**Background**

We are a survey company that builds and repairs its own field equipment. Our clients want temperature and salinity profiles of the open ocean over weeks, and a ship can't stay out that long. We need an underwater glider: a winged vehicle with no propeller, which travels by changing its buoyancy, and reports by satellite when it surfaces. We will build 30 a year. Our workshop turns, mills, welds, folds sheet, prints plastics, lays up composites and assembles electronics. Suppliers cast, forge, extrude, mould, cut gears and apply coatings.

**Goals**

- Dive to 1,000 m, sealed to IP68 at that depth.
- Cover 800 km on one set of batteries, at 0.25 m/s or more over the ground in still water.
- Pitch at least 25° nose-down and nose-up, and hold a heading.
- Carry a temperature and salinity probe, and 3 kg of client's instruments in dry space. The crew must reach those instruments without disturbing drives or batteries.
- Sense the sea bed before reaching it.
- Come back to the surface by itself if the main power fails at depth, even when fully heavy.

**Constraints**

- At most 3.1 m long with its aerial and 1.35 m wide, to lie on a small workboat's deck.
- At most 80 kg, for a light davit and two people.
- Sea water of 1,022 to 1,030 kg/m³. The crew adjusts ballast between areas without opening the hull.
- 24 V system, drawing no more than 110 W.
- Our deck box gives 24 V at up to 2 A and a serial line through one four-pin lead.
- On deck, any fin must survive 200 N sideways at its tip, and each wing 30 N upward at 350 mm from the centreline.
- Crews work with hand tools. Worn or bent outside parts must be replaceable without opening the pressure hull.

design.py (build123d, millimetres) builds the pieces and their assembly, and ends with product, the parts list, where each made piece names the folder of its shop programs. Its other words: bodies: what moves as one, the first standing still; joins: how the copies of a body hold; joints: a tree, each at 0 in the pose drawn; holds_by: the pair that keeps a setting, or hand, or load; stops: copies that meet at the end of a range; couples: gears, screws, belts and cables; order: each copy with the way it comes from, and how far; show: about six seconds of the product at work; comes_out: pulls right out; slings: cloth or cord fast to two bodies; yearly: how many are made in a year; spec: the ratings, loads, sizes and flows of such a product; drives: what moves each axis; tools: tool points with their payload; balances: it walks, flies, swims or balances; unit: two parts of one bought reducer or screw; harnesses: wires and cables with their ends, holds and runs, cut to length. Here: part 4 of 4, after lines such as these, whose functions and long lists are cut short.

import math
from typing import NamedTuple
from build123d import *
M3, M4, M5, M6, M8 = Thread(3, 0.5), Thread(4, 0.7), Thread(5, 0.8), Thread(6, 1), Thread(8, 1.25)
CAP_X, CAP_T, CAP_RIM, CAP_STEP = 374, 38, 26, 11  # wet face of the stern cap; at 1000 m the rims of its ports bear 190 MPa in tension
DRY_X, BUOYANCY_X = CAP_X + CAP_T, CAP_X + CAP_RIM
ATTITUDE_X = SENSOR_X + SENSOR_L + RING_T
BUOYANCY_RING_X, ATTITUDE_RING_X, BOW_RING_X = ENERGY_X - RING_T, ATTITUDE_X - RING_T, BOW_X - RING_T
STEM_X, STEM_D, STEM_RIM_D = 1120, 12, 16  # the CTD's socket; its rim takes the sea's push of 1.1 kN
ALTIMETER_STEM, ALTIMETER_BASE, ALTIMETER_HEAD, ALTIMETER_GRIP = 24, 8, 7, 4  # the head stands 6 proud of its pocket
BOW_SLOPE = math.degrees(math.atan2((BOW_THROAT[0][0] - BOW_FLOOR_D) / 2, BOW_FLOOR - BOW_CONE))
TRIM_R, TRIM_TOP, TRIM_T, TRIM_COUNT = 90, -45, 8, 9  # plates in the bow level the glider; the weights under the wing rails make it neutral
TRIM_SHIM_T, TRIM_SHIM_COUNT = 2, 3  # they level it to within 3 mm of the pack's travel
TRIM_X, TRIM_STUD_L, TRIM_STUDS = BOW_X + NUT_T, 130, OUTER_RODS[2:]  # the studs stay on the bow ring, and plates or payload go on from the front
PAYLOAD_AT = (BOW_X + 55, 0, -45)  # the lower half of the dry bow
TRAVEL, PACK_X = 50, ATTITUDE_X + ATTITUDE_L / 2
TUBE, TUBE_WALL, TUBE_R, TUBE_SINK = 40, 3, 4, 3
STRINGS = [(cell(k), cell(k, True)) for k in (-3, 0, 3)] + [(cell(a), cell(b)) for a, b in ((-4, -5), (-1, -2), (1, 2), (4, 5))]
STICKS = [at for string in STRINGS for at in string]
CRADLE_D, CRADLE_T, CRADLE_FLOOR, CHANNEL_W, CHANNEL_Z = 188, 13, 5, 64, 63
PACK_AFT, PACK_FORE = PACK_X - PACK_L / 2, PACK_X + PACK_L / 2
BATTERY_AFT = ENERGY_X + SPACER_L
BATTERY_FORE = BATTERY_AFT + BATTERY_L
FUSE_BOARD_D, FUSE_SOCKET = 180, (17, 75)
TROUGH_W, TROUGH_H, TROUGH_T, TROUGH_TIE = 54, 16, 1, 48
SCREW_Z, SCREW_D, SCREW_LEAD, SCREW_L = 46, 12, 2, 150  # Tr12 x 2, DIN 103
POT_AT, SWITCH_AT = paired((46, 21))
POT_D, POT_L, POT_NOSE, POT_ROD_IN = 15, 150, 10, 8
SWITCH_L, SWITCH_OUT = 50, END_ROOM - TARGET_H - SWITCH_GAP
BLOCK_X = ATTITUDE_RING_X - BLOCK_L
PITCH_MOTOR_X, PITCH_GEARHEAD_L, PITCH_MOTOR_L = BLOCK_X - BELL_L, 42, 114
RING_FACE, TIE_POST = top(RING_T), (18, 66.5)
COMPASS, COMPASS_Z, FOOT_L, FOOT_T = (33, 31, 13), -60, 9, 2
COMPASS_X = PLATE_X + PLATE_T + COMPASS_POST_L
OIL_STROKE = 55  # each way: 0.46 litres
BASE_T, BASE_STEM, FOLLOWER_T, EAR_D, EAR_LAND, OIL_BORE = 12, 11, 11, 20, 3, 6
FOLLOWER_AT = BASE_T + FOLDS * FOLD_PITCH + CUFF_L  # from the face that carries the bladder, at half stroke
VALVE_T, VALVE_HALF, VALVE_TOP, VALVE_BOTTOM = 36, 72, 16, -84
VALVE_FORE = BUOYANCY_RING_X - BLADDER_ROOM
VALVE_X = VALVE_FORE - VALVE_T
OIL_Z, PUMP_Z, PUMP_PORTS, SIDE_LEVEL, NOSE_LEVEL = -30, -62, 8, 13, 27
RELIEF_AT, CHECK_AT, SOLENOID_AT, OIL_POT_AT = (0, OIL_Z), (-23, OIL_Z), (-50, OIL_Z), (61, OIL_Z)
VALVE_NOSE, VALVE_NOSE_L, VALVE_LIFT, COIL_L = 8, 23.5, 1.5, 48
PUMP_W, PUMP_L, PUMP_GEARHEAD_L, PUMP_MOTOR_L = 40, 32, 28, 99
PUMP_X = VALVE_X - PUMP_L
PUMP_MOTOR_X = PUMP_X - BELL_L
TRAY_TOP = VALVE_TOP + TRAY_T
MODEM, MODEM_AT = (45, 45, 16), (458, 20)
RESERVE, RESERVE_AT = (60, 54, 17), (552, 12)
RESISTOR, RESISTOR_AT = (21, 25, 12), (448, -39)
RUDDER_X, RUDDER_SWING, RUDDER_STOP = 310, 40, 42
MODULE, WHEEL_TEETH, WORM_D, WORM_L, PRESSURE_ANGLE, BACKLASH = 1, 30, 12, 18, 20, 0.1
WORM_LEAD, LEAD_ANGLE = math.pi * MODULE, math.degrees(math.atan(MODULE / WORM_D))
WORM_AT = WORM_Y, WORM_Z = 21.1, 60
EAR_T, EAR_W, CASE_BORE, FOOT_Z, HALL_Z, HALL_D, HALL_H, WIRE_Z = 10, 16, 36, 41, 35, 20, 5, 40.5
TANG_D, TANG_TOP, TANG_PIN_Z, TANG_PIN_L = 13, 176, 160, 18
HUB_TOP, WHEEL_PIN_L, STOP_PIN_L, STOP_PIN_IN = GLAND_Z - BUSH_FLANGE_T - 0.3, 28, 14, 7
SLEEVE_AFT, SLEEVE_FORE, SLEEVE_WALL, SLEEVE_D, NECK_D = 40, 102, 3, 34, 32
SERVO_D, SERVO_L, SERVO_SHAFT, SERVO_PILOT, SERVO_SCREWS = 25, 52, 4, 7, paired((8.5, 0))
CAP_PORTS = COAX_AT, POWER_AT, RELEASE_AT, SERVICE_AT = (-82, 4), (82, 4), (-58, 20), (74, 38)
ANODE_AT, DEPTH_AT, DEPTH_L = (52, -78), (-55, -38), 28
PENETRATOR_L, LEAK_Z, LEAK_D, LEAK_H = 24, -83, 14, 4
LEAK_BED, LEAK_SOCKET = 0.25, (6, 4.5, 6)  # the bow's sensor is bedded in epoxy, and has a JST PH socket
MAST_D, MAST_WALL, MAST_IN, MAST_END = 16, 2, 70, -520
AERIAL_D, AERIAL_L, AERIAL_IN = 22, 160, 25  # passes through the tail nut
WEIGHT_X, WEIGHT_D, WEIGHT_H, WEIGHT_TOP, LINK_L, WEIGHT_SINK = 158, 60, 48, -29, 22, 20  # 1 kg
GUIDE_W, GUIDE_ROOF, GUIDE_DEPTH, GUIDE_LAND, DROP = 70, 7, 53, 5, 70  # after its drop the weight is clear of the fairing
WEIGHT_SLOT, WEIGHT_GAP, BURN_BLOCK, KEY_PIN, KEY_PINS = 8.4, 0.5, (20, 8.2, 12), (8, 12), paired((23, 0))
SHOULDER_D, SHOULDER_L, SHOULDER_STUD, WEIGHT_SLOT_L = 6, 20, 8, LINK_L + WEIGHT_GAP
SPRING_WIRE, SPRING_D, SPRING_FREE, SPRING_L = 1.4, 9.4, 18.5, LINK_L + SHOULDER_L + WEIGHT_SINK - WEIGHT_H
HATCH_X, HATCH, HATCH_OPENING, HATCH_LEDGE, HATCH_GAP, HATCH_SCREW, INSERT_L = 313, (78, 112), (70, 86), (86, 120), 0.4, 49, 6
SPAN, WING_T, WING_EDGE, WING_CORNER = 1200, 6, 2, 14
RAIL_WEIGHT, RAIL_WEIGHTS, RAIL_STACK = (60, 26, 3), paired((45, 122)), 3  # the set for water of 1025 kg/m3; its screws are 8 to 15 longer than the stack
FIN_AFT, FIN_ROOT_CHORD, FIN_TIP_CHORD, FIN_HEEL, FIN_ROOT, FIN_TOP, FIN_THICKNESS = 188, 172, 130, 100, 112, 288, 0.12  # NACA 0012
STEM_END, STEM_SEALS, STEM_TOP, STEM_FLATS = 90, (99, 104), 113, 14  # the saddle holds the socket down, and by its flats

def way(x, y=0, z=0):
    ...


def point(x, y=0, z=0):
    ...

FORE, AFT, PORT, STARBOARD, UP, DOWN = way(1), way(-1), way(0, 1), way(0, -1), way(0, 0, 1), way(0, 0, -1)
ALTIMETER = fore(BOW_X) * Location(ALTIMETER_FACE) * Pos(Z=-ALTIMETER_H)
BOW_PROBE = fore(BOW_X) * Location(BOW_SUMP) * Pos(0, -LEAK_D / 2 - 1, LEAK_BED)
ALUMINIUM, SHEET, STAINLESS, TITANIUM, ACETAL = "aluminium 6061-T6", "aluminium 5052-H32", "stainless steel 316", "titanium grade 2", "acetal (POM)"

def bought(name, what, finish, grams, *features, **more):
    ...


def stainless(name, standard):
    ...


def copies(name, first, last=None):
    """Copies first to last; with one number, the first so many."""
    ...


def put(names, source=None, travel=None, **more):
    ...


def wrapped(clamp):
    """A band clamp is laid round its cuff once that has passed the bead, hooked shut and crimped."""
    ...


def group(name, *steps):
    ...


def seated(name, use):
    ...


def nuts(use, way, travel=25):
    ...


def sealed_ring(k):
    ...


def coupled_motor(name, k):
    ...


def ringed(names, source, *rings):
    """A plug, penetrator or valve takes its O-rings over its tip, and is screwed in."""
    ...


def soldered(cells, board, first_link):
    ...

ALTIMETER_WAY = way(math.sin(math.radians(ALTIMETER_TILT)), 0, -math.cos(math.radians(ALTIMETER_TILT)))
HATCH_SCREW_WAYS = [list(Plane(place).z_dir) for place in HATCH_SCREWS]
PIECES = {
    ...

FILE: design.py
    **stainless("Guide pin", "ISO2338 {}x{}".format(*KEY_PIN)),
    **stainless("Tube pin", f"ISO2338 5x{TUBE}"),
    **bought("Wheel pin", f"hardened dowel pin ISO 8734, 3 x {WHEEL_PIN_L}", "steel", 1.5, material="bearing steel 100Cr6"),
    **bought("Stop pin", f"hardened dowel pin ISO 8734, 3 x {STOP_PIN_L}", "steel", 0.8, material="bearing steel 100Cr6"),
    **stainless("Rudder pin", f"ISO2338 3x{TANG_PIN_L}"),
    **stainless("Fairing dowel", "ISO2338 3x12"),
    **stainless("Yoke screw", "ISO4762 M8x45"),
    **stainless("Valve plate screw", "ISO4762 M6x50"),
    **stainless("Rail screw", "ISO4762 M6x25"),
    **stainless("Frame screw", "ISO4762 M6x20"),
    **bought("Weight screw", f"socket shoulder screw {SHOULDER_D} x {SHOULDER_L}, M5", "stainless steel", 8, (M5, -SHOULDER_L - SHOULDER_STUD, -SHOULDER_L), material=STAINLESS),
    **bought("Weight spring", f"compression spring {SPRING_WIRE} x {SPRING_D}, free length {SPRING_FREE}, 13 N/mm, ends ground", "stainless steel", 2, material=STAINLESS),
    **stainless("Case screw", "ISO4762 M5x20"),
    **stainless("Pump screw", "ISO4762 M4x80"),
    **stainless("Block screw", "ISO4762 M4x70"),
    **stainless("Tray screw", "ISO4762 M4x10"),
    **stainless("Stock screw", "ISO4762 M4x16"),
    **stainless("CTD screw", "ISO4762 M3x30"),
    **stainless("Altimeter screw", "ISO4762 M3x8"),
    **stainless("Lead nut screw", "ISO4762 M3x16"),
    **stainless("Gearhead screw", "ISO4762 M3x10"),
    **stainless("Gland screw", "ISO4762 M3x10"),
    **stainless("Rudder motor screw", "ISO4762 M3x8"),
    **stainless("Compass screw", "ISO4762 M3x8"),
    **stainless("Board screw", "ISO4762 M3x6"),
    **stainless("Box screw", "ISO4762 M3x6"),
    **stainless("Wing screw", "ISO7380 M5x16"),
    **stainless("Rail weight screw", "ISO7380 M5x20"),
    **stainless("Trough screw", "ISO7380 M3x8"),
    **stainless("Socket screw", "ISO10642 M8x20"),
    **stainless("Saddle screw", "ISO10642 M5x16"),
    **stainless("Guide screw", "ISO10642 M5x20"),
    **stainless("Hatch screw", "ISO10642 M3x8"),
    **stainless("Hatch insert", f"INSERT M3x{INSERT_L}"),
    **stainless("Sleeve screw", "ISO4026 M4x12"),
    **bought("Tail nut screw", "set screw M4x6 with nylon tip", "stainless steel", 0.4, (M4, -6, 0), material=STAINLESS),
    **stainless("Coupling screw", "ISO4026 M4x5"),
    **stainless("Worm screw", "ISO4026 M3x3"),
}

ORDER = [
    put("Stern cap-1"),
    put(copies("Hull seal", 2), FORE, 25),
    put("Fairing dowel-1", DOWN, 20),
    put("Shell dowel-1", FORE, 35),
    *ringed(["Coaxial socket-1"], AFT, "Port seal-1"),
    *ringed(["Power switch-1"], AFT, "Port seal-2"),
    *ringed(["Release socket-1"], AFT, "Port seal-3"),
    *ringed(["Service socket-1"], AFT, "Port seal-4"),
    put(["Oil port seal-5", "Anode-1"], AFT, 30),
    put("Bladder base-2", AFT, 30),
    put("Seat seal-2", AFT, 30),
    # Each base is tightened bare; the clamp on it is crimped last, once the follower is lined up on its rods.
    group("outer bladder", put("Bladder-2"), put("Outer follower-1", AFT, 50), wrapped("Band clamp-4")),
    put("@outer bladder", AFT, 30),
    wrapped("Band clamp-3"),
    put(copies("Frame rod", 2), AFT, 150),
    group(
        "rudder shaft",
        put("Rudder shaft-1"),
        put("Magnet-1", DOWN, 10),
        put(["Foot bearing inner-1", "Foot bearing outer-1"], DOWN, 15),
        put("Worm wheel-1", UP, 55),
        put("Wheel pin-1", STARBOARD, 30),
    ),
    group(
        "gland",
        put("Gland-1"),
        put(copies("Shaft seal", 2), UP, 12),
        put("Gland seal-1", DOWN, 10),
        put("Gland bush-1", DOWN, 12),
        put(copies("Stop pin", 2), DOWN, 12),
    ),
    group("worm", put("Worm-1"), put(["Thrust bearing inner-1", "Thrust bearing outer-1"], FORE, 25)),
    group(
        "worm cartridge",
        put("Motor sleeve-1"),
        put(copies("Sleeve seal", 2), AFT, 15),
        put(copies("Neck seal", 2), FORE, 40),
        put(["Rudder motor-1", "Rudder motor shaft-1"], FORE, 20),
        put(copies("Rudder motor screw", 2), AFT, 75),
        put("@worm", AFT, 65),
        put("Worm screw-1", UP, 20),
    ),
    group(
        "steering unit",
        put("Steering case-1"),
        put("Angle sensor-1", UP, 50),  # its lead is threaded through the wire hole first
        put("Worm shim-1", FORE, 95),
        put(["Worm bearing inner-1", "Worm bearing outer-1"], FORE, 95),
        put("@rudder shaft", UP, 45),  # the wheel is packed with synthetic gear grease
        put("@gland", UP, 45),
        put(copies("Gland screw", 6), UP, 25),
        put("@worm cartridge", FORE, 95, lead=WORM_LEAD, at=point(RUDDER_X, *WORM_AT)),
        put("Sleeve screw-1", DOWN, 15),
        put("Case seal-1", FORE, 10),
    ),
    put("@steering unit", AFT, 100),
    put(copies("Case screw", 4), AFT, 30),
    put(copies("Stern rod", 4) + ["Straight fitting-1", "Leak sensor-1", "Depth sensor-1"], FORE, 40),
    put("Oil pipe-1", FORE, 30),
    coupled_motor("Pump motor", 1),
    group("inner bladder", put("Bladder-1"), put("Inner follower-1", FORE, 50), wrapped("Band clamp-2")),
    group("oil sensor", put(["Oil sensor-1", "Oil sensor rod-1"]), put("Sensor nut-2", FORE, 15)),

    group(
        "buoyancy unit",
        put("Valve plate-1"),
        put(copies("Fill coupling", 2), UP, 15),
        put("Gallery plug-1", DOWN, 15),
        put(copies("Gallery plug", 2, 3), STARBOARD, 15),
        *ringed(["Check valve-1"], AFT, "Oil port seal-2", "Valve nose seal-2"),
        *ringed(["Relief valve-1"], AFT, "Oil port seal-1", "Valve nose seal-1"),
        *ringed(["Solenoid valve-1", "Valve poppet-1"], AFT, "Oil port seal-3", "Valve nose seal-3"),
        put("Long fitting-1", AFT, 65),
        put(copies("Pump seal", 2), AFT, 10),
        put(["Pump-1", "Pump shaft-1"], AFT, 30),
        put("@pump motor", AFT, 30),
        put(copies("Pump screw", 4), AFT, 90),
        put("Coupling screw-2", PORT, 30),
        put(["Filter-1", "Oil port seal-4"], FORE, 25),
        put("Bladder base-1", FORE, 25),
        put("Seat seal-1", FORE, 25),
        put("@inner bladder", FORE, 25),
        wrapped("Band clamp-1"),
        put("@oil sensor", AFT, 160),
    ),
    group(
        "tray",
        put("Tray-1"),
        put(copies("Standoff", 6), DOWN, 15),
        put(copies("Clinch nut", 4), UP, 25),
        put(copies("Clinch nut", 5, 6), DOWN, 25),
        put(["Modem-1", "Emergency battery-1"], DOWN, 20),
        put(copies("Box screw", 4), DOWN, 25),
        put("Brake resistor-1", UP, 25),
        put(copies("Box screw", 5, 6), UP, 25),
    ),
    put("@tray", FORE, 260),
    put(copies("Tray screw", 3, 4), FORE, 270),
    put("@buoyancy unit", FORE, 220),
    put(copies("Valve plate screw", 4), FORE, 180),
    put("Main board-1", UP, 100),
    put(copies("Board screw", 6) + copies("Tray screw", 2), UP, 110),
    put(copies("Guide rod", 4), FORE, 420),
    # Both sides of the oil circuit are now evacuated and filled with degassed oil, each through its own coupling.
    put("Buoyancy shell-1", FORE, 480),
    group("buoyancy ring", *sealed_ring(1)),
    put("@buoyancy ring", FORE, 60),
    *nuts("guide rods", FORE),
    put(copies("Energy rod", 4), FORE, 40),
    put(copies("Spacer", 4), FORE, 250),
    group(
        "fixed battery",
        put("Cell cradle-3"),
        put(copies("Cell pad", len(STICKS) + 1, 2 * len(STICKS)) + copies("Battery tube", 4), FORE, 25),
        put(copies("Fixed cells", len(STICKS)), FORE, 25),
        put("Cell cradle-4", FORE, 25),
        put(copies("Cell link", 8, 14), AFT, 10),
        put("Fuse board-2", FORE, 25),
    ),
    put("@fixed battery", FORE, 240),
    *nuts("fixed battery", FORE, 45),
    put("Energy shell-1", FORE, 260),
    put("Energy plate-1", FORE, 45),
    *nuts("energy rods", FORE, 35),
    put(copies("Compass post", 2), FORE, 35),
    put("Compass-1", FORE, 35),
    put(copies("Compass screw", 2), FORE, 35),
    put(copies("Sensor rod", 4), FORE, 40),
    group("sensor shell", put("Sensor shell-1"), put(copies("Hull seal", 3, 4), AFT, 25), put("Shell dowel-2", AFT, 35)),
    put("@sensor shell", FORE, 280),
    group("CTD socket", put("CTD socket-1"), put(copies("CTD seal", 2), DOWN, 20)),
    put("@CTD socket", UP, 40),
    put("CTD saddle-1", UP, 20),
    put(copies("Saddle screw", 2), UP, 25),
    put(["CTD-1", "CTD cell-1"], UP, 40),
    group(
        "square tube",
        put("Square tube-1"),
        put("Tube plug-1", AFT, 35),
        put("Tube plug-2", FORE, 35),
        put(copies("Tube pin", 4), UP, 45),
    ),
    group(
        "moving pack",
        put("Cell cradle-1"),
        put("Lead nut-1", AFT, 30),
        put(copies("Lead nut screw", 4), AFT, 25),
        put(copies("Pack rod", 4), FORE, 35),
        put(copies("Pack cells", len(STICKS)), FORE, 25),
        put(copies("Cell pad", len(STICKS)), FORE, 25),
        put("Cell cradle-2", FORE, 35),
        put("Lead trough-1", UP, 40),
        put(copies("Trough screw", 2), UP, 30),
        put("Fuse board-1", AFT, 25),
        *nuts("pack, aft", AFT),
        *nuts("pack, fore", FORE),
        put(copies("Cell link", 7) + ["Switch target-2"], FORE, 20),
        put("Switch target-1", AFT, 20),
    ),
    coupled_motor("Pitch motor", 2),
    group(
        "pitch drive",
        put("Bearing block-1"),
        put(["Screw bearing inner-2", "Screw bearing outer-2"], AFT, 35),
        put(["Screw bearing inner-1", "Screw bearing outer-1"], AFT, 25),
        put("Circlip-1", AFT, 15),
        put("Lead screw-1", FORE, 55),
        put("Bearing nut-1", AFT, 35),
        put("@pitch motor", AFT, 30),
        put("Coupling screw-4", PORT, 30),
    ),
    group(
        "pitch unit",
        *sealed_ring(2),
        put("@square tube", FORE, 55),
        put("Lock nut-1", AFT, 30),
        put(copies("Buffer", 2) + ["Board post-5"], FORE, 35),
        put(copies("Board post", 4) + ["Limit switch-1"], AFT, 55),
        put("@pitch drive", AFT, 190),
        put(copies("Block screw", 4), AFT, 80),
        put(["Pitch sensor-1", "Pitch sensor rod-1"], AFT, 120),
        put("Sensor nut-1", FORE, 15),
        put("Fore board-1", AFT, 30),
        put(copies("Board screw", 7, 10), AFT, 25),
    ),
    put("@pitch unit", FORE, 220),
    *nuts("sensor rods", FORE, 40),
    put(copies("CTD screw", 4), UP, 45),
    put("@moving pack", FORE, 470),
    put("Attitude shell-1", FORE, 530),
    group(
        "bow ring",
        *sealed_ring(3),
        put(copies("Buffer", 3, 4), AFT, 35),
        put("Limit switch-2", FORE, 55),
        put(copies("Trim stud", 2), FORE, 45),
        put(copies("Stud nut", 2), FORE, TRIM_STUD_L),
        put(copies("Trim nut", 2), AFT, 25),
    ),
    put("@bow ring", FORE, 60),
    put("Lock nut-2", FORE, 30),
    *[put(weight, FORE, TRIM_STUD_L) for weight in copies("Trim weight", TRIM_COUNT) + copies("Trim shim", TRIM_SHIM_COUNT)],
    put(copies("Trim nut", 3, 4), FORE, 40),
    put(copies("Spacer", 5, 6), FORE, 30),
    put("Bow yoke-1", FORE, 30),
    put(copies("Yoke screw", 2) + ["Bow rod-1"], FORE, 60),
    group(
        "bow",
        put("Bow shell-1"),
        put("Bow leak sensor-1", AFT, 150),
        *ringed(["Altimeter socket-1"], ALTIMETER_WAY, "Altimeter seal-1"),
        put("Altimeter-1", ALTIMETER_WAY, 30),
        put(copies("Altimeter screw", 2), ALTIMETER_WAY, 25),
    ),
    put("@bow", FORE, 270),
    group("nose nut", put("Nose nut-1"), put(copies("Nose seal", 2), AFT, 25)),
    put("@nose nut", FORE, 40),
    *ringed(["Vacuum plug-1"], UP, "Port seal-5"),
    put(copies("Frame rod", 3, 4), AFT, 150),
    group("antenna socket", put("Antenna socket-1"), put(copies("Socket dowel", 2), FORE, 15)),
    group(
        "stern frame",
        put("Weight guide-1"),
        put(copies("Guide pin", 2) + ["Release-1"], UP, 20),
        put("Burn link-1", DOWN, 60),
        put("Frame plate-1", FORE, 20),
        put(copies("Guide screw", 2), FORE, 30),
        put("@antenna socket", AFT, 20),
        put("Socket screw-1", FORE, 30),
        put("Frame float-1", FORE, 20),
        put("Large float-1", AFT, 150),
        put("Small float-1", AFT, 110),
        put("Mast-1", AFT, 80),
        put("Antenna-1", AFT, 35),
    ),
    put("@stern frame", AFT, 30),
    put(copies("Frame screw", 4), AFT, 30),
    group("fairing", put("Fairing-1"), *[put(f"Hatch insert-{k}", out, 15) for k, out in enumerate(HATCH_SCREW_WAYS, 1)]),
    put("@fairing", AFT, 1080),
    put("Tail nut-1", AFT, 700),
    put("Tail nut screw-1", PORT, 20),
    put("Hatch-1", HATCH_SCREW_WAYS[0], 20),
    *[put(f"Hatch screw-{k}", out, 15) for k, out in enumerate(HATCH_SCREW_WAYS, 1)],
    put("Drop weight-1", DOWN, 80),
    put("Weight spring-1", DOWN, 50),
    put("Weight screw-1", DOWN, 50),
    group("rudder", put("Rudder-1"), put("Rudder stock-1", DOWN, 70), put("Rudder pin-1", PORT, 20)),
    put("@rudder", UP, 30),
    put("Stock screw-1", PORT, 70),
    put("Wing rail-1", PORT, 20),
    put(copies("Rail screw", 4), PORT, 45),
    put("Wing rail-2", STARBOARD, 20),
    put(copies("Rail screw", 5, 8), STARBOARD, 45),
    put(copies("Rail anode", 2), DOWN, 20),
    *[put(copies("Rail weight", 4 * k + 1, 4 * k + 4), DOWN, 20) for k in range(RAIL_STACK)],
    put(copies("Rail weight screw", 4), DOWN, 25),
    put(copies("Wing dowel", 2), UP, 20),
    put(copies("Wing", 2), UP, 20),
    put(copies("Wing screw", 8), UP, 25),
]


# ---------------------------------------------------------------- wiring
#
# Rails
#   VBAT     23.4 V from 7 + 7 strings in parallel, each behind a 1 A fuse and a diode; 4.5 A with pump and valve at 1000 m
#   +24V     VBAT through a 7 A fuse and the main switch; the bulkhead switch cuts it, and with it every drive; fuses: 2 A fore board, 1 A valve
#            over 26 V the brake resistor takes what the pump gives back; on deck the service socket feeds the switch through 2 A and a diode
#   +5V      1 A and +3V3 0.25 A, from regulators on each of the two boards
#   RESERVE  14.4 V from the emergency battery, 1 A; it feeds nothing while the bulkhead switch is off
#   ARMED    RESERVE through a MOSFET that the bulkhead switch's second pole holds on, whatever becomes of VBAT; the controller measures it
#            it feeds the watchdog, which switches it to the burn wire and, as a beacon, to the main board's regulator
# Main board                                                       Fore board; each active sensor has a switched supply
#   pump motor     4 A      MOSFET bridge      J4                    pitch motor   1 A    H-bridge, encoder inputs   J3
#   valve          0.35 A   low-side switch    J5                    pitch sensor         analogue input             J4
#   rudder motor   0.5 A    H-bridge           J7                    limit switches       inputs                     J5, J6
#   burn wire      1 A      high-side switch   J9                    altimeter, CTD       RS-232                     J6, J7
#   brake resistor 1.2 A    low-side switch    J13                   compass              I2C                        J8
#   oil, rudder angle, leak and depth sensors  J6, J8, J12, J15      moving pack                                     J2
#   modem J10, power switch J3, service socket J14,                  bow leak sensor      analogue input             J6
#   batteries J1, J11
# The trunk carries VBAT, +24V and the CAN bus between J2 of the main board and J1 of the fore board.


def plug(board, ref, **more):
    return {"board": board, "ref": ref, **more}


def outlet(on, at, out, by="lead", **more):
    return {"on": on, "by": by, "at": point(*at), "out": out, **more}


def tie(on, *at, **more):
    return {"tie": on, "at": point(*at), "along": FORE, **more}


def tape(on, *at):
    return {"by": "tape", "on": on, "at": point(*at), "along": FORE, "after": "@fixed battery"}


def cores(size, amps, *wires, to="b", pins=range(1, 9)):
    """Wires (net, pin at the first end, colour) to the far end's pins in turn."""
    return [[net, f"a.{pin}", f"{to}.{far}", f"{size} {colour}", amps] for far, (net, pin, colour) in zip(pins, wires)]


def loom(name, after, start, way_, end, wires=(), cover=None, **cable):
    """A harness with two ends; its way lists free lengths, points and ties."""
    holds = {f"tie{k}": step for k, step in enumerate(way_) if isinstance(step, dict)}
    via = [f"tie{k}" if isinstance(step, dict) else point(*step) if isinstance(step, tuple) else step for k, step in enumerate(way_)]
    run = {"via": ["a", *via, "b"], **({"cover": cover} if cover else {})}
    cables = [{"from": "a", "to": "b", **cable}] if cable else []
    return {"name": name, "after": after, "ends": {"a": start, "b": end}, "holds": holds, "runs": [run], "wires": list(wires), "cables": cables}


MAIN, NODE, POWER, LIGHT, SIGNAL = "Main board-1", "Fore board-1", "AWG18 silicone", "AWG22 PTFE", "AWG26 PTFE"
BATTERY_PAIR = cores(POWER, 4.5, ("VBAT", 1, "red"), ("GND", 2, "black"))
PENETRATOR_OUT = CAP_X - PENETRATOR_L
SWITCH_PINS = (1, 4, 3)  # IEC 60947-5-2: plus, output, minus
ALTIMETER_END = [round(v, 2) for v in (ALTIMETER * Pos(Z=-ALTIMETER_STEM)).position]
ALTIMETER_LOOP = [(1968, -2, 18), (1978, -30, 40), (1952, -60, 42), (1928, -32, 68), (1932, 20, 72), (1965, 48, 54), (1994, 42, 26)]
PROBE_END = [round(v, 2) for v in (BOW_PROBE * Pos(Z=LEAK_H + LEAK_SOCKET[2])).position]
PROBE_WAY = way(-math.sin(math.radians(BOW_SLOPE)), 0, math.cos(math.radians(BOW_SLOPE)))

HARNESSES = [
    loom("Pump lead", MAIN, plug(MAIN, "J4"),
         [190, (580, 44, 58), (594, 53, 42), (596, 57.5, 17), (597, 47, -25), (585, 36, -58), tie("Stern rod-3", 560, 33, -65.2), 85, tie("Stern rod-3", 480, 33, -65.2), 90, (445, 32, -63), (430, 16, -62)],
         outlet("Pump motor-1", (PUMP_MOTOR_X - PUMP_MOTOR_L, 0, PUMP_Z), AFT), cores(POWER, 4, ("PUMP_A", 1, "red"), ("PUMP_B", 3, "black")), "twisted"),
    loom("Valve lead", MAIN, plug(MAIN, "J5"),
         [110, (562, -51, 45), (557, -58, 28), (556, -56, 6), (557, -54, -20)],
         outlet("Solenoid valve-1", (VALVE_X - COIL_L, *SOLENOID_AT), AFT), cores(LIGHT, 0.35, ("+24V_VALVE", 1, "red"), ("VALVE", 2, "blue")), "twisted"),
    loom("Oil sensor lead", MAIN, plug(MAIN, "J6"),
         [95, (537, 50, 43), (530, 57, 20), (518, 58, 1), tie("Stern rod-1", 490, 65, -0.2), 60, (460, 63, -14)],
         outlet("Oil sensor-1", (VALVE_X - POT_L, *OIL_POT_AT), AFT), cores(SIGNAL, 0.01, ("+3V3", 1, "red"), ("OIL", 2, "white"), ("GND", 3, "black")), "twisted"),
    loom("Modem lead", MAIN, plug(MAIN, "J10"),
         [95, (509, 48, 44), (492, 57, 28), (470, 56.5, 12)],
         outlet("Modem-1", (MODEM_AT[0], MODEM_AT[1] + MODEM[1] / 2, VALVE_TOP - MODEM[2] / 2), PORT),
         cores(SIGNAL, 0.4, ("+5V", 1, "red"), ("GND", 2, "black"), ("MODEM_TX", 3, "white"), ("MODEM_RX", 4, "green"), ("MODEM_ON", 5, "yellow")), "twisted"),
    loom("Emergency lead", MAIN, plug(MAIN, "J11"),
         [102, (538, -50, 46), (540, -57.5, 28), (542, -56, 11), (544, -42, 8)],
         outlet("Emergency battery-1", (544, RESERVE_AT[1] - RESERVE[1] / 2, 8), STARBOARD), cores(LIGHT, 1, ("RESERVE", 1, "orange"), ("GND", 5, "black")), "twisted"),
    loom("Switch lead", MAIN, plug(MAIN, "J3", fitted_in_place=True),
         [75, (491, 46, 44), (470, 62, 22), tie("Stern rod-1", 450, 65, 12.1), 49, (428, 77, 7)],
         outlet("Power switch-1", (DRY_X, *POWER_AT), FORE),
         cores(SIGNAL, 0.01, ("SWITCH", 1, "yellow"), ("GND", 2, "black"), ("ARM", 3, "orange"), ("GND", 4, "grey")), "twisted"),
    loom("Release lead", MAIN, plug(MAIN, "J9", fitted_in_place=True),
         [85, (491, -46, 46), (470, -62, 22), tie("Stern rod-2", 445, -65, 12.5), 40, (426, -60, 18)],
         outlet("Release socket-1", (DRY_X, *RELEASE_AT), FORE), cores(LIGHT, 1, ("BURN", 1, "orange"), ("GND", 4, "black")), "twisted"),
    loom("Rudder motor lead", MAIN, plug(MAIN, "J7"), [50, (487, 23, 55)],
         outlet("Rudder motor-1", (RUDDER_X + SLEEVE_FORE + SERVO_L, *WORM_AT), FORE), cores(LIGHT, 0.5, ("RUDDER_A", 1, "red"), ("RUDDER_B", 3, "black")), "twisted"),
    loom("Rudder angle lead", MAIN, plug(MAIN, "J8", fitted_in_place=True),
         [60, (478, -1, 48), tie("Rudder motor-1", 445, 9.6, 53.3), 135, (DRY_X + 5, 0, WIRE_Z), (CAP_X, 0, WIRE_Z), (RUDDER_X + 22, 0, WIRE_Z - 1)],
         outlet("Angle sensor-1", (RUDDER_X + HALL_D / 2, 0, HALL_Z + HALL_H / 2), FORE), cores(SIGNAL, 0.01, ("+3V3", 1, "red"), ("ANGLE", 2, "white"), ("GND", 3, "black")), "twisted"),
    loom("Leak sensor lead", MAIN, plug(MAIN, "J12"),
         [165, (519, -50, 43), (521, -57, 20), (530, -42, -30), (520, -34, -62), tie("Stern rod-4", 490, -33, -66.9), 88, (465, -22, -72), (438, -3, -82)],
         outlet("Leak sensor-1", (DRY_X + LEAK_H, 0, LEAK_Z), FORE), cores(SIGNAL, 0.01, ("LEAK", 1, "white"), ("GND", 6, "black")), "twisted"),
    loom("Depth sensor lead", MAIN, plug(MAIN, "J15"),
         [135, (485, -42, 42), (482, -57, 26), (482, -57, -5), (470, -56, -32)],
         outlet("Depth sensor-1", (DRY_X + DEPTH_L, *DEPTH_AT), FORE), cores(SIGNAL, 0.01, ("+3V3", 1, "red"), ("DEPTH", 2, "white"), ("GND", 3, "black")), "twisted"),
    loom("Brake lead", MAIN, plug(MAIN, "J13"), [68, (481, -18, 46), (456, -34, 44)],
         outlet("Brake resistor-1", (*RESISTOR_AT, TRAY_TOP + RESISTOR[2]), UP), cores(LIGHT, 1.2, ("+24V", 1, "red"), ("BRAKE", 2, "blue")), "twisted"),
    loom("Service lead", MAIN, plug(MAIN, "J14", fitted_in_place=True), [115, (480, 15, 43), (464, 35, 36), (440, 66, 40)],
         outlet("Service socket-1", (DRY_X, *SERVICE_AT), FORE),
         cores("AWG24 PTFE", 2, ("SHORE", 1, "red"), ("GND", 2, "black")) + cores(SIGNAL, 0.01, ("SERVICE_TX", 3, "white"), ("SERVICE_RX", 4, "green"), pins=(3, 4)), "twisted"),
    loom("Modem coax", MAIN, outlet("Modem-1", (MODEM_AT[0], MODEM_AT[1] - MODEM[1] / 2 - 6, VALVE_TOP - MODEM[2] / 2), STARBOARD, "SMA"),
         [92, (457, -45, 1), (449, -68, -4), (430, -81, 2)],
         outlet("Coaxial socket-1", (DRY_X, *COAX_AT), FORE), kind="RG178 coax", d=1.8),
    loom("Fixed battery lead", "Guide rod-1", plug(MAIN, "J1"),
         [160, (622, 20, 60), (655, -5, 66), (692, -41, 55), tie("Guide rod-2", 725, -50.4, 53.6), 177, (785, -15, 70), (835, 12, 77),
          tape("Cell cradle-3", BATTERY_AFT + CRADLE_T / 2, 16, 66.2), 180, (980, 17, 70)],
         plug("Fuse board-2", "J1", after="@fixed battery"), BATTERY_PAIR, "braid"),
    loom("Trunk", "Guide rod-1", plug(MAIN, "J2"),
         [110, (622, -20, 66), (660, -42, 66), tie("Guide rod-2", 690, -50.6, 61.3), 75, tie("Guide rod-2", 760, -50.6, 61.3), 132, (835, -12, 78),
          tape("Cell cradle-3", BATTERY_AFT + CRADLE_T / 2, -10, 66.6), 190, tape("Cell cradle-4", BATTERY_FORE - CRADLE_T / 2, -10, 66.6), 160,
          (1080, -12, 76), (1130, -30, 72),
          tie("Sensor rod-2", 1195, -54, 49.4, after="Sensor rod-1"), 255, (1235, -62, 25), (1220, -62, -15), (1235, -40, -58), (1285, -39, -47)],
         plug(NODE, "J1"),
         [["VBAT", "a.1", "b.1", f"{POWER} red", 4.5], ["GND", "a.4", "b.4", f"{POWER} black", 4.5],
          ["+24V_FORE>+24V", "a.2", "b.2", f"{LIGHT} orange", 1.2], ["GND", "a.5", "b.5", f"{LIGHT} black", 1.2]],
         "braid", kind="2x0.14 twisted-pair cable", d=2.6, cores=[["CANH", "3", "3", "yellow", 0.05], ["CANL", "6", "6", "green", 0.05]]),
    loom("Pitch motor lead", NODE, plug(NODE, "J3"),
         [135, (1305, 12, -24), (1270, 3, 18), tie("Pitch motor-1", 1230, 0, 26.6), 100, (1175, 0, 24), (1163, 0, 35)],
         outlet("Pitch motor-1", (PITCH_MOTOR_X - PITCH_MOTOR_L, 0, SCREW_Z), AFT),
         cores("AWG24 PTFE", 1, ("PITCH_A", 1, "red"), ("PITCH_B", 2, "blue"), ("+5V_COUNT", 3, "orange"), ("GND", 4, "black"), ("COUNT_A", 5, "white"), ("COUNT_B", 6, "green")), "twisted"),
    loom("Pitch sensor lead", NODE, plug(NODE, "J4"),
         [100, (1310, 35, -22), tie("Pitch sensor-1", 1255, 46, 12.4), 90, (1200, 46, 7), (1192, 46, 14)],
         outlet("Pitch sensor-1", (ATTITUDE_RING_X - POT_L, *POT_AT), AFT), cores(SIGNAL, 0.01, ("+3V3", 1, "red"), ("POSITION", 2, "white"), ("GND", 3, "black")), "twisted"),
    loom("Aft limit lead", NODE, plug(NODE, "J5"), [115, (1300, -33, -26), (1272, -41, -8), (1274, -46, 16)],
         outlet("Limit switch-1", (ATTITUDE_X + SWITCH_OUT - SWITCH_L, *SWITCH_AT), AFT, "M12 4"),
         cores(SIGNAL, 0.02, ("+24V_LIMIT", 1, "brown"), ("AFT_LIMIT", 2, "black"), ("GND", 3, "blue"), pins=SWITCH_PINS), "twisted"),
    loom("CTD lead", "@CTD socket", plug(NODE, "J7", fitted_in_place=True),
         [215, (1290, 55, -42), (1250, 70, -20), (1255, 66, 28), (1240, 50, 50), tie("Sensor rod-1", 1210, 51.5, 55.6), 128, (1150, 30, 68), (1123, 6, 76)],
         outlet("CTD socket-1", (STEM_X, 0, STEM_END), DOWN), cores(SIGNAL, 0.02, ("+24V_CTD", 1, "red"), ("GND", 2, "black"), ("CTD_TX", 3, "white"), ("CTD_RX", 4, "green")), "twisted"),
    loom("Compass lead", "Sensor rod-1", plug(NODE, "J8"),
         [170, (1310, 30, -65), (1290, -5, -75), (1265, 30, -65), tie("Sensor rod-4", 1235, 51.4, -56.6), 88, (1203, 22, -59)],
         outlet("Compass-1", (COMPASS_X + COMPASS[2], 0, COMPASS_Z), FORE),
         cores(SIGNAL, 0.02, ("+5V_COMPASS", 1, "red"), ("GND", 2, "black"), ("SCL", 3, "yellow"), ("SDA", 4, "green")), "twisted"),
    loom("Pack lead", NODE, plug(NODE, "J2"),
         [210, (1300, -32, -60), (1255, -24, -20), (1235, -26, 30), (1240, -17, 58), tie("Pitch motor-1", 1263, -12, 62.6), 125, (1290, 0, 75), (1335, 17, 73),
          tie("Board post-5", ATTITUDE_X + 5, TIE_POST[0], TIE_POST[1] + 6), 276, (1435, 15, 69), (1528, 16, 67), (1545, 0, 67), (1528, -16, 67),
          tie("Lead trough-1", PACK_AFT + TROUGH_TIE, 3 - FUSE_SOCKET[0], 66.8), 35],
         plug("Fuse board-1", "J1", after="@moving pack"), cores(POWER, 4.5, ("PACK>VBAT", 1, "red"), ("GND", 2, "black"))),
    {  # Drawn into the square tube from the front. Bow ring and lock nut pass over its three plugs; its loop reaches a bow that is held beside the hull.
        "name": "Bow harness",
        "after": NODE,
        "ends": {
            "a": plug(NODE, "J6", fitted_in_place=True),
            "echo": {"on": "Altimeter socket-1", "by": "JST PH 4", "at": ALTIMETER_END, "out": [-v for v in ALTIMETER_WAY], "row": PORT},
            "leak": {"on": "Bow leak sensor-1", "by": "JST PH 2", "at": PROBE_END, "out": PROBE_WAY, "row": PORT},
            "limit": outlet("Limit switch-2", (BOW_RING_X + SWITCH_L - SWITCH_OUT, *POT_AT), FORE, "M12 4", after="Bow rod-1"),
        },
        "holds": {"fork": tie("Bow rod-1", 1945, 3.9, 3.9, after="Bow rod-1"), "split": {"at": point(1996, 24, -5), "along": way(0, -0.6, -0.8)}},
        "runs": [
            {"via": ["a", 690, point(1319, -4, -15), point(1340), point(PACK_X), point(1887), point(1896, 7, 7), point(1906, 12, 12), "fork"], "cover": "twisted"},
            {"via": ["fork", 360, *[point(*at) for at in ALTIMETER_LOOP], "split"], "cover": "twisted"},
            {"via": ["split", 60, "echo"], "cover": "twisted"},
            {"via": ["split", 80, point(1987, 6, -45), "leak"], "cover": "twisted"},
            {"via": ["fork", 95, point(1968, 14, 8), point(1972, 34, 16), point(1955, 46, 21), "limit"], "cover": "twisted"},
        ],
        "wires": cores(SIGNAL, 0.05, ("+24V_ECHO", 1, "red"), ("GND", 2, "black"), ("ECHO_TX", 3, "white"), ("ECHO_RX", 4, "green"), to="echo")
        + cores(SIGNAL, 0.02, ("+24V_LIMIT", 5, "brown"), ("FORE_LIMIT", 6, "black"), ("GND", 7, "blue"), to="limit", pins=SWITCH_PINS)
        + cores(SIGNAL, 0.01, ("LEAK", 8, "yellow"), ("GND", 9, "grey"), to="leak"),
    },
    # The two plugs in the flooded stern are pressure-proof kinds of these sizes
    loom("Antenna cable", "@stern frame", outlet("Coaxial socket-1", (PENETRATOR_OUT, *COAX_AT), AFT, "SMA", fitted_in_place=True),
         [80, tie("Frame rod-4", 270, -72, 34), 825, (197, -52, 19), (165, -16, 26), (138, 0, 11), (105, 0, 0), (-200, 0, 0)],
         outlet("Antenna-1", (MAST_END + AERIAL_IN, 0, 0), FORE), kind="RG316 coax, PU jacket", d=3),
    loom("Release cable", "@stern frame", outlet("Release socket-1", (PENETRATOR_OUT, *RELEASE_AT), AFT, "M8 3"),
         [80, tie("Frame rod-4", 250, -63.6, 35.6), 140, (218, -57, 22), (197, -52, 4), (168, -40, -14)],
         outlet("Release-1", (WEIGHT_X, -8.5, WEIGHT_TOP + GUIDE_ROOF + 3.5), STARBOARD, "mould"),
         kind="2x0.25 PU cable", d=3.6, cores=[["BURN", "1", "1", "orange", 1], ["GND", "2", "2", "black", 1]]),
]

product = {
    "name": "Sea-Wing 1000 underwater glider",
    "yearly": 30,
    "pieces": PIECES,
    "bodies": {
        "hull": ["Stern cap-1"],
        "moving pack": copies("Cell cradle", 2) + copies("Pack cells", len(STICKS)) + copies("Cell pad", len(STICKS)) + copies("Cell link", len(STRINGS))
        + copies("Pack rod", 4) + seated("Washer", "pack") + seated("Nut", "pack") + copies("Lead nut screw", 4)
        + copies("Trough screw", 2) + copies("Switch target", 2) + ["Fuse board-1", "Lead trough-1", "Lead nut-1", "Pitch sensor rod-1", "Sensor nut-1"],
        "lead screw": ["Lead screw-1", "Bearing nut-1", "Coupling-2", "Pitch motor shaft-1"] + copies("Screw bearing inner", 2) + copies("Coupling screw", 3, 4),
        "pump rotor": ["Pump shaft-1", "Coupling-1", "Pump motor shaft-1"] + copies("Coupling screw", 2),
        "poppet": ["Valve poppet-1"],
        "inner follower": ["Inner follower-1", "Band clamp-2", "Oil sensor rod-1", "Sensor nut-2"],
        "outer follower": ["Outer follower-1", "Band clamp-4"],
        "rudder": ["Rudder-1", "Rudder stock-1", "Rudder pin-1", "Stock screw-1", "Rudder shaft-1", "Magnet-1", "Worm wheel-1", "Wheel pin-1", "Foot bearing inner-1"],
        "worm": ["Worm-1", "Worm screw-1", "Rudder motor shaft-1", "Thrust bearing inner-1", "Worm bearing inner-1"],
        "drop weight": ["Drop weight-1", "Weight screw-1", "Weight spring-1", "Burn link-1"],
    },
    # Tail nut, hatch screws and the screws of drop weight and rail weights are greased.
    # Other screws, studs and nuts that have no nylon insert go in with threadlocker, which also seals the wet threads and is not listed as glue
    "joins": [
        *[[f"Ring dowel-{k}", f"Connecting ring-{k}", "press"] for k in (1, 2, 3)],
        *[[f"Tube pin-{k + 1}", f"Tube plug-{k // 2 + 1}", "press"] for k in range(4)],
        *[[insert, "Tray-1", "press"] for insert in copies("Standoff", 6) + copies("Clinch nut", 6)],
        *[[pin, "Gland-1", "press"] for pin in copies("Stop pin", 2)],
        *[[pin, "Weight guide-1", "press"] for pin in copies("Guide pin", 2)],
        *[[f"Wing dowel-{k}", f"Wing rail-{k}", "press"] for k in (1, 2)],
        *[[pin, "Antenna socket-1", "press"] for pin in copies("Socket dowel", 2)],
        *[[insert, "Fairing-1", "press"] for insert in copies("Hatch insert", 2)],
        ["Shell dowel-1", "Stern cap-1", "press"],
        ["Shell dowel-2", "Sensor shell-1", "press"],
        ["Fairing dowel-1", "Stern cap-1", "press"],
        ["Wheel pin-1", "Rudder shaft-1", "press"],
        ["Rudder pin-1", "Rudder stock-1", "press"],
        ["Rudder stock-1", "Rudder-1", "glue"],
        ["Magnet-1", "Rudder shaft-1", "glue"],
        ["Angle sensor-1", "Steering case-1", "glue"],
        ["Leak sensor-1", "Stern cap-1", "glue"],
        ["Bow leak sensor-1", "Bow shell-1", "glue"],
        *[[f"{size} float-1", "Antenna socket-1", "glue"] for size in ("Large", "Small")],
        ["Frame float-1", "Frame plate-1", "glue"],
        ["Mast-1", "Antenna socket-1", "glue"],
        ["Antenna-1", "Mast-1", "glue"],
        *[["Oil pipe-1", fitting, "crimp"] for fitting in ("Straight fitting-1", "Long fitting-1")],  # a cutting ring under a nut that can be undone
        *[[f"Band clamp-{k + 1}", f"Bladder-{k // 2 + 1}", "clamp"] for k in range(4)],
        *[[f"Bladder-{k}", f"Bladder base-{k}", "crimp"] for k in (1, 2)],  # each crimped ear clamp squeezes its cuff onto the seat
        ["Bladder-1", "Inner follower-1", "crimp"],
        ["Bladder-2", "Outer follower-1", "crimp"],
        ["Foot bearing inner-1", "Rudder shaft-1", "press"],
        ["Gland bush-1", "Gland-1", "press"],
        ["Thrust bearing inner-1", "Worm-1", "press"],
        *soldered("Pack cells", "Fuse board-1", 1),
        *soldered("Fixed cells", "Fuse board-2", len(STRINGS) + 1),
    ],
    "joints": [
        {"name": "pitch", "type": "slide", "on": "hull", "moves": "moving pack", "at": point(PACK_X), "axis": FORE, "range": [-TRAVEL, TRAVEL]},
        {"name": "lead screw", "type": "hinge", "on": "hull", "moves": "lead screw", "at": point(BLOCK_X, 0, SCREW_Z), "axis": FORE},
        {"name": "pump", "type": "hinge", "on": "hull", "moves": "pump rotor", "at": point(PUMP_X, 0, PUMP_Z), "axis": FORE},
        {"name": "valve", "type": "slide", "on": "hull", "moves": "poppet", "at": point(VALVE_X, *SOLENOID_AT), "axis": AFT, "range": [0, VALVE_LIFT]},
        {"name": "inner bladder", "type": "slide", "on": "hull", "moves": "inner follower", "at": point(VALVE_FORE + FOLLOWER_AT), "axis": FORE,
         "range": [-OIL_STROKE, OIL_STROKE], "holds_by": "load"},
        {"name": "outer bladder", "type": "slide", "on": "hull", "moves": "outer follower", "at": point(CAP_X - FOLLOWER_AT, 0, OIL_Z), "axis": AFT,
         "range": [-OIL_STROKE, OIL_STROKE], "holds_by": "load"},
        {"name": "rudder", "type": "hinge", "on": "hull", "moves": "rudder", "at": point(RUDDER_X, 0, WORM_Z), "axis": UP, "range": [-RUDDER_SWING, RUDDER_SWING]},
        {"name": "worm", "type": "hinge", "on": "hull", "moves": "worm", "at": point(RUDDER_X, *WORM_AT), "axis": FORE},
        {"name": "drop", "type": "slide", "on": "hull", "moves": "drop weight", "at": point(WEIGHT_X, 0, WEIGHT_TOP), "axis": DOWN, "range": [0, DROP],
         "comes_out": True, "holds_by": ["Release-1", "Burn link-1"]},  # a wire in tension, which parts once and is renewed
    ],
    "stops": [
        {"joint": "inner bladder", "at": -OIL_STROKE, "between": ["Inner follower-1", "Bladder base-1"]},
        {"joint": "inner bladder", "at": OIL_STROKE, "between": ["Inner follower-1", "Connecting ring-1"]},
        {"joint": "outer bladder", "at": -OIL_STROKE, "between": ["Outer follower-1", "Bladder base-2"]},
        {"joint": "outer bladder", "at": OIL_STROKE, "between": ["Outer follower-1", "Frame plate-1"]},
    ],
    "couples": [
        {"follows": "lead screw", "drive": "pitch", "ratio": -360 / SCREW_LEAD, "between": ["Lead screw-1", "Lead nut-1"], "unit": True},
        {"follows": "worm", "drive": "rudder", "ratio": WHEEL_TEETH, "between": ["Worm-1", "Worm wheel-1"]},
    ],
    "slings": [["Bladder-1", "hull", "inner follower"], ["Bladder-2", "hull", "outer follower"]],  # rubber bellows that fold
    "drives": [
        {"joint": "pitch", "by": ["Pitch motor-1", "Pitch motor shaft-1"], "rated": 200, "peak": 400, "speed": 4},
        {"joint": "pump", "by": ["Pump motor-1", "Pump motor shaft-1"], "rated": 0.5, "peak": 0.8, "speed": 6300},
        {"joint": "valve", "by": ["Solenoid valve-1", "Valve poppet-1"], "rated": 15, "peak": 25, "speed": 50},
        {"joint": "rudder", "by": ["Rudder motor-1", "Rudder motor shaft-1"], "rated": 1.5, "peak": 3, "speed": 10},
    ],
    "tools": [{"on": "Connecting ring-3", "at": point(*PAYLOAD_AT), "payload_kg": 3}],  # on the trim studs, in place of the same mass of plates
    "balances": True,
    "order": ORDER,
    "harnesses": HARNESSES,
    "show": [
        {"move": {"valve": VALVE_LIFT}, "seconds": 0.2},
        {"move": {"pump": -1440, "outer bladder": -OIL_STROKE, "inner bladder": OIL_STROKE, "pitch": TRAVEL, "rudder": RUDDER_SWING}, "seconds": 1.5},
        {"move": {"valve": 0}, "seconds": 0.2},
        {"move": {"pump": 1440, "outer bladder": OIL_STROKE, "inner bladder": -OIL_STROKE, "pitch": -TRAVEL, "rudder": -RUDDER_SWING}, "seconds": 3},
        {"move": {"valve": VALVE_LIFT}, "seconds": 0.2},
        {"move": {"pump": 0, "outer bladder": 0, "inner bladder": 0, "pitch": 0, "rudder": 0}, "seconds": 1.5},
        {"move": {"valve": 0}, "seconds": 0.2},
    ],
    "spec": {
        "grams": 65000,
        "size": [None, SPAN, None],
        "volts": 24,
        "watts": 110,
        "ip": 68,  # to 1000 m
        "flows": [
            {"of": "oil", "bar": 101, "in": point(CAP_X - BASE_T + 2, 0, OIL_Z), "out": point(VALVE_FORE + BASE_T - 2),
             "open": {"valve": VALVE_LIFT}, "shut": {"valve": 0}},
            {"of": "oil", "bar": 101, "in": point(VALVE_FORE + BASE_T - 2), "out": point(VALVE_X + NOSE_LEVEL, *CHECK_AT)},  # through the pump
        ],
        "work": [{"drive": "pitch", "by": "motor", "out": "pitch", "travel": 2 * TRAVEL, "newtons": 110, "rated": 200}],
        "loads": [
            {"joint": "rudder", "newton_metres": 1.5},
            {"on": "Rudder-1", "newtons": 200, "way": PORT, "at": point(RUDDER_X, 0, FIN_TOP)},  # steadied by the fin on deck
            *[{"on": f"Wing-{k}", "newtons": 30, "way": UP, "at": point(950, y)} for k, y in ((1, 350), (2, -350))],
        ],
    },
}
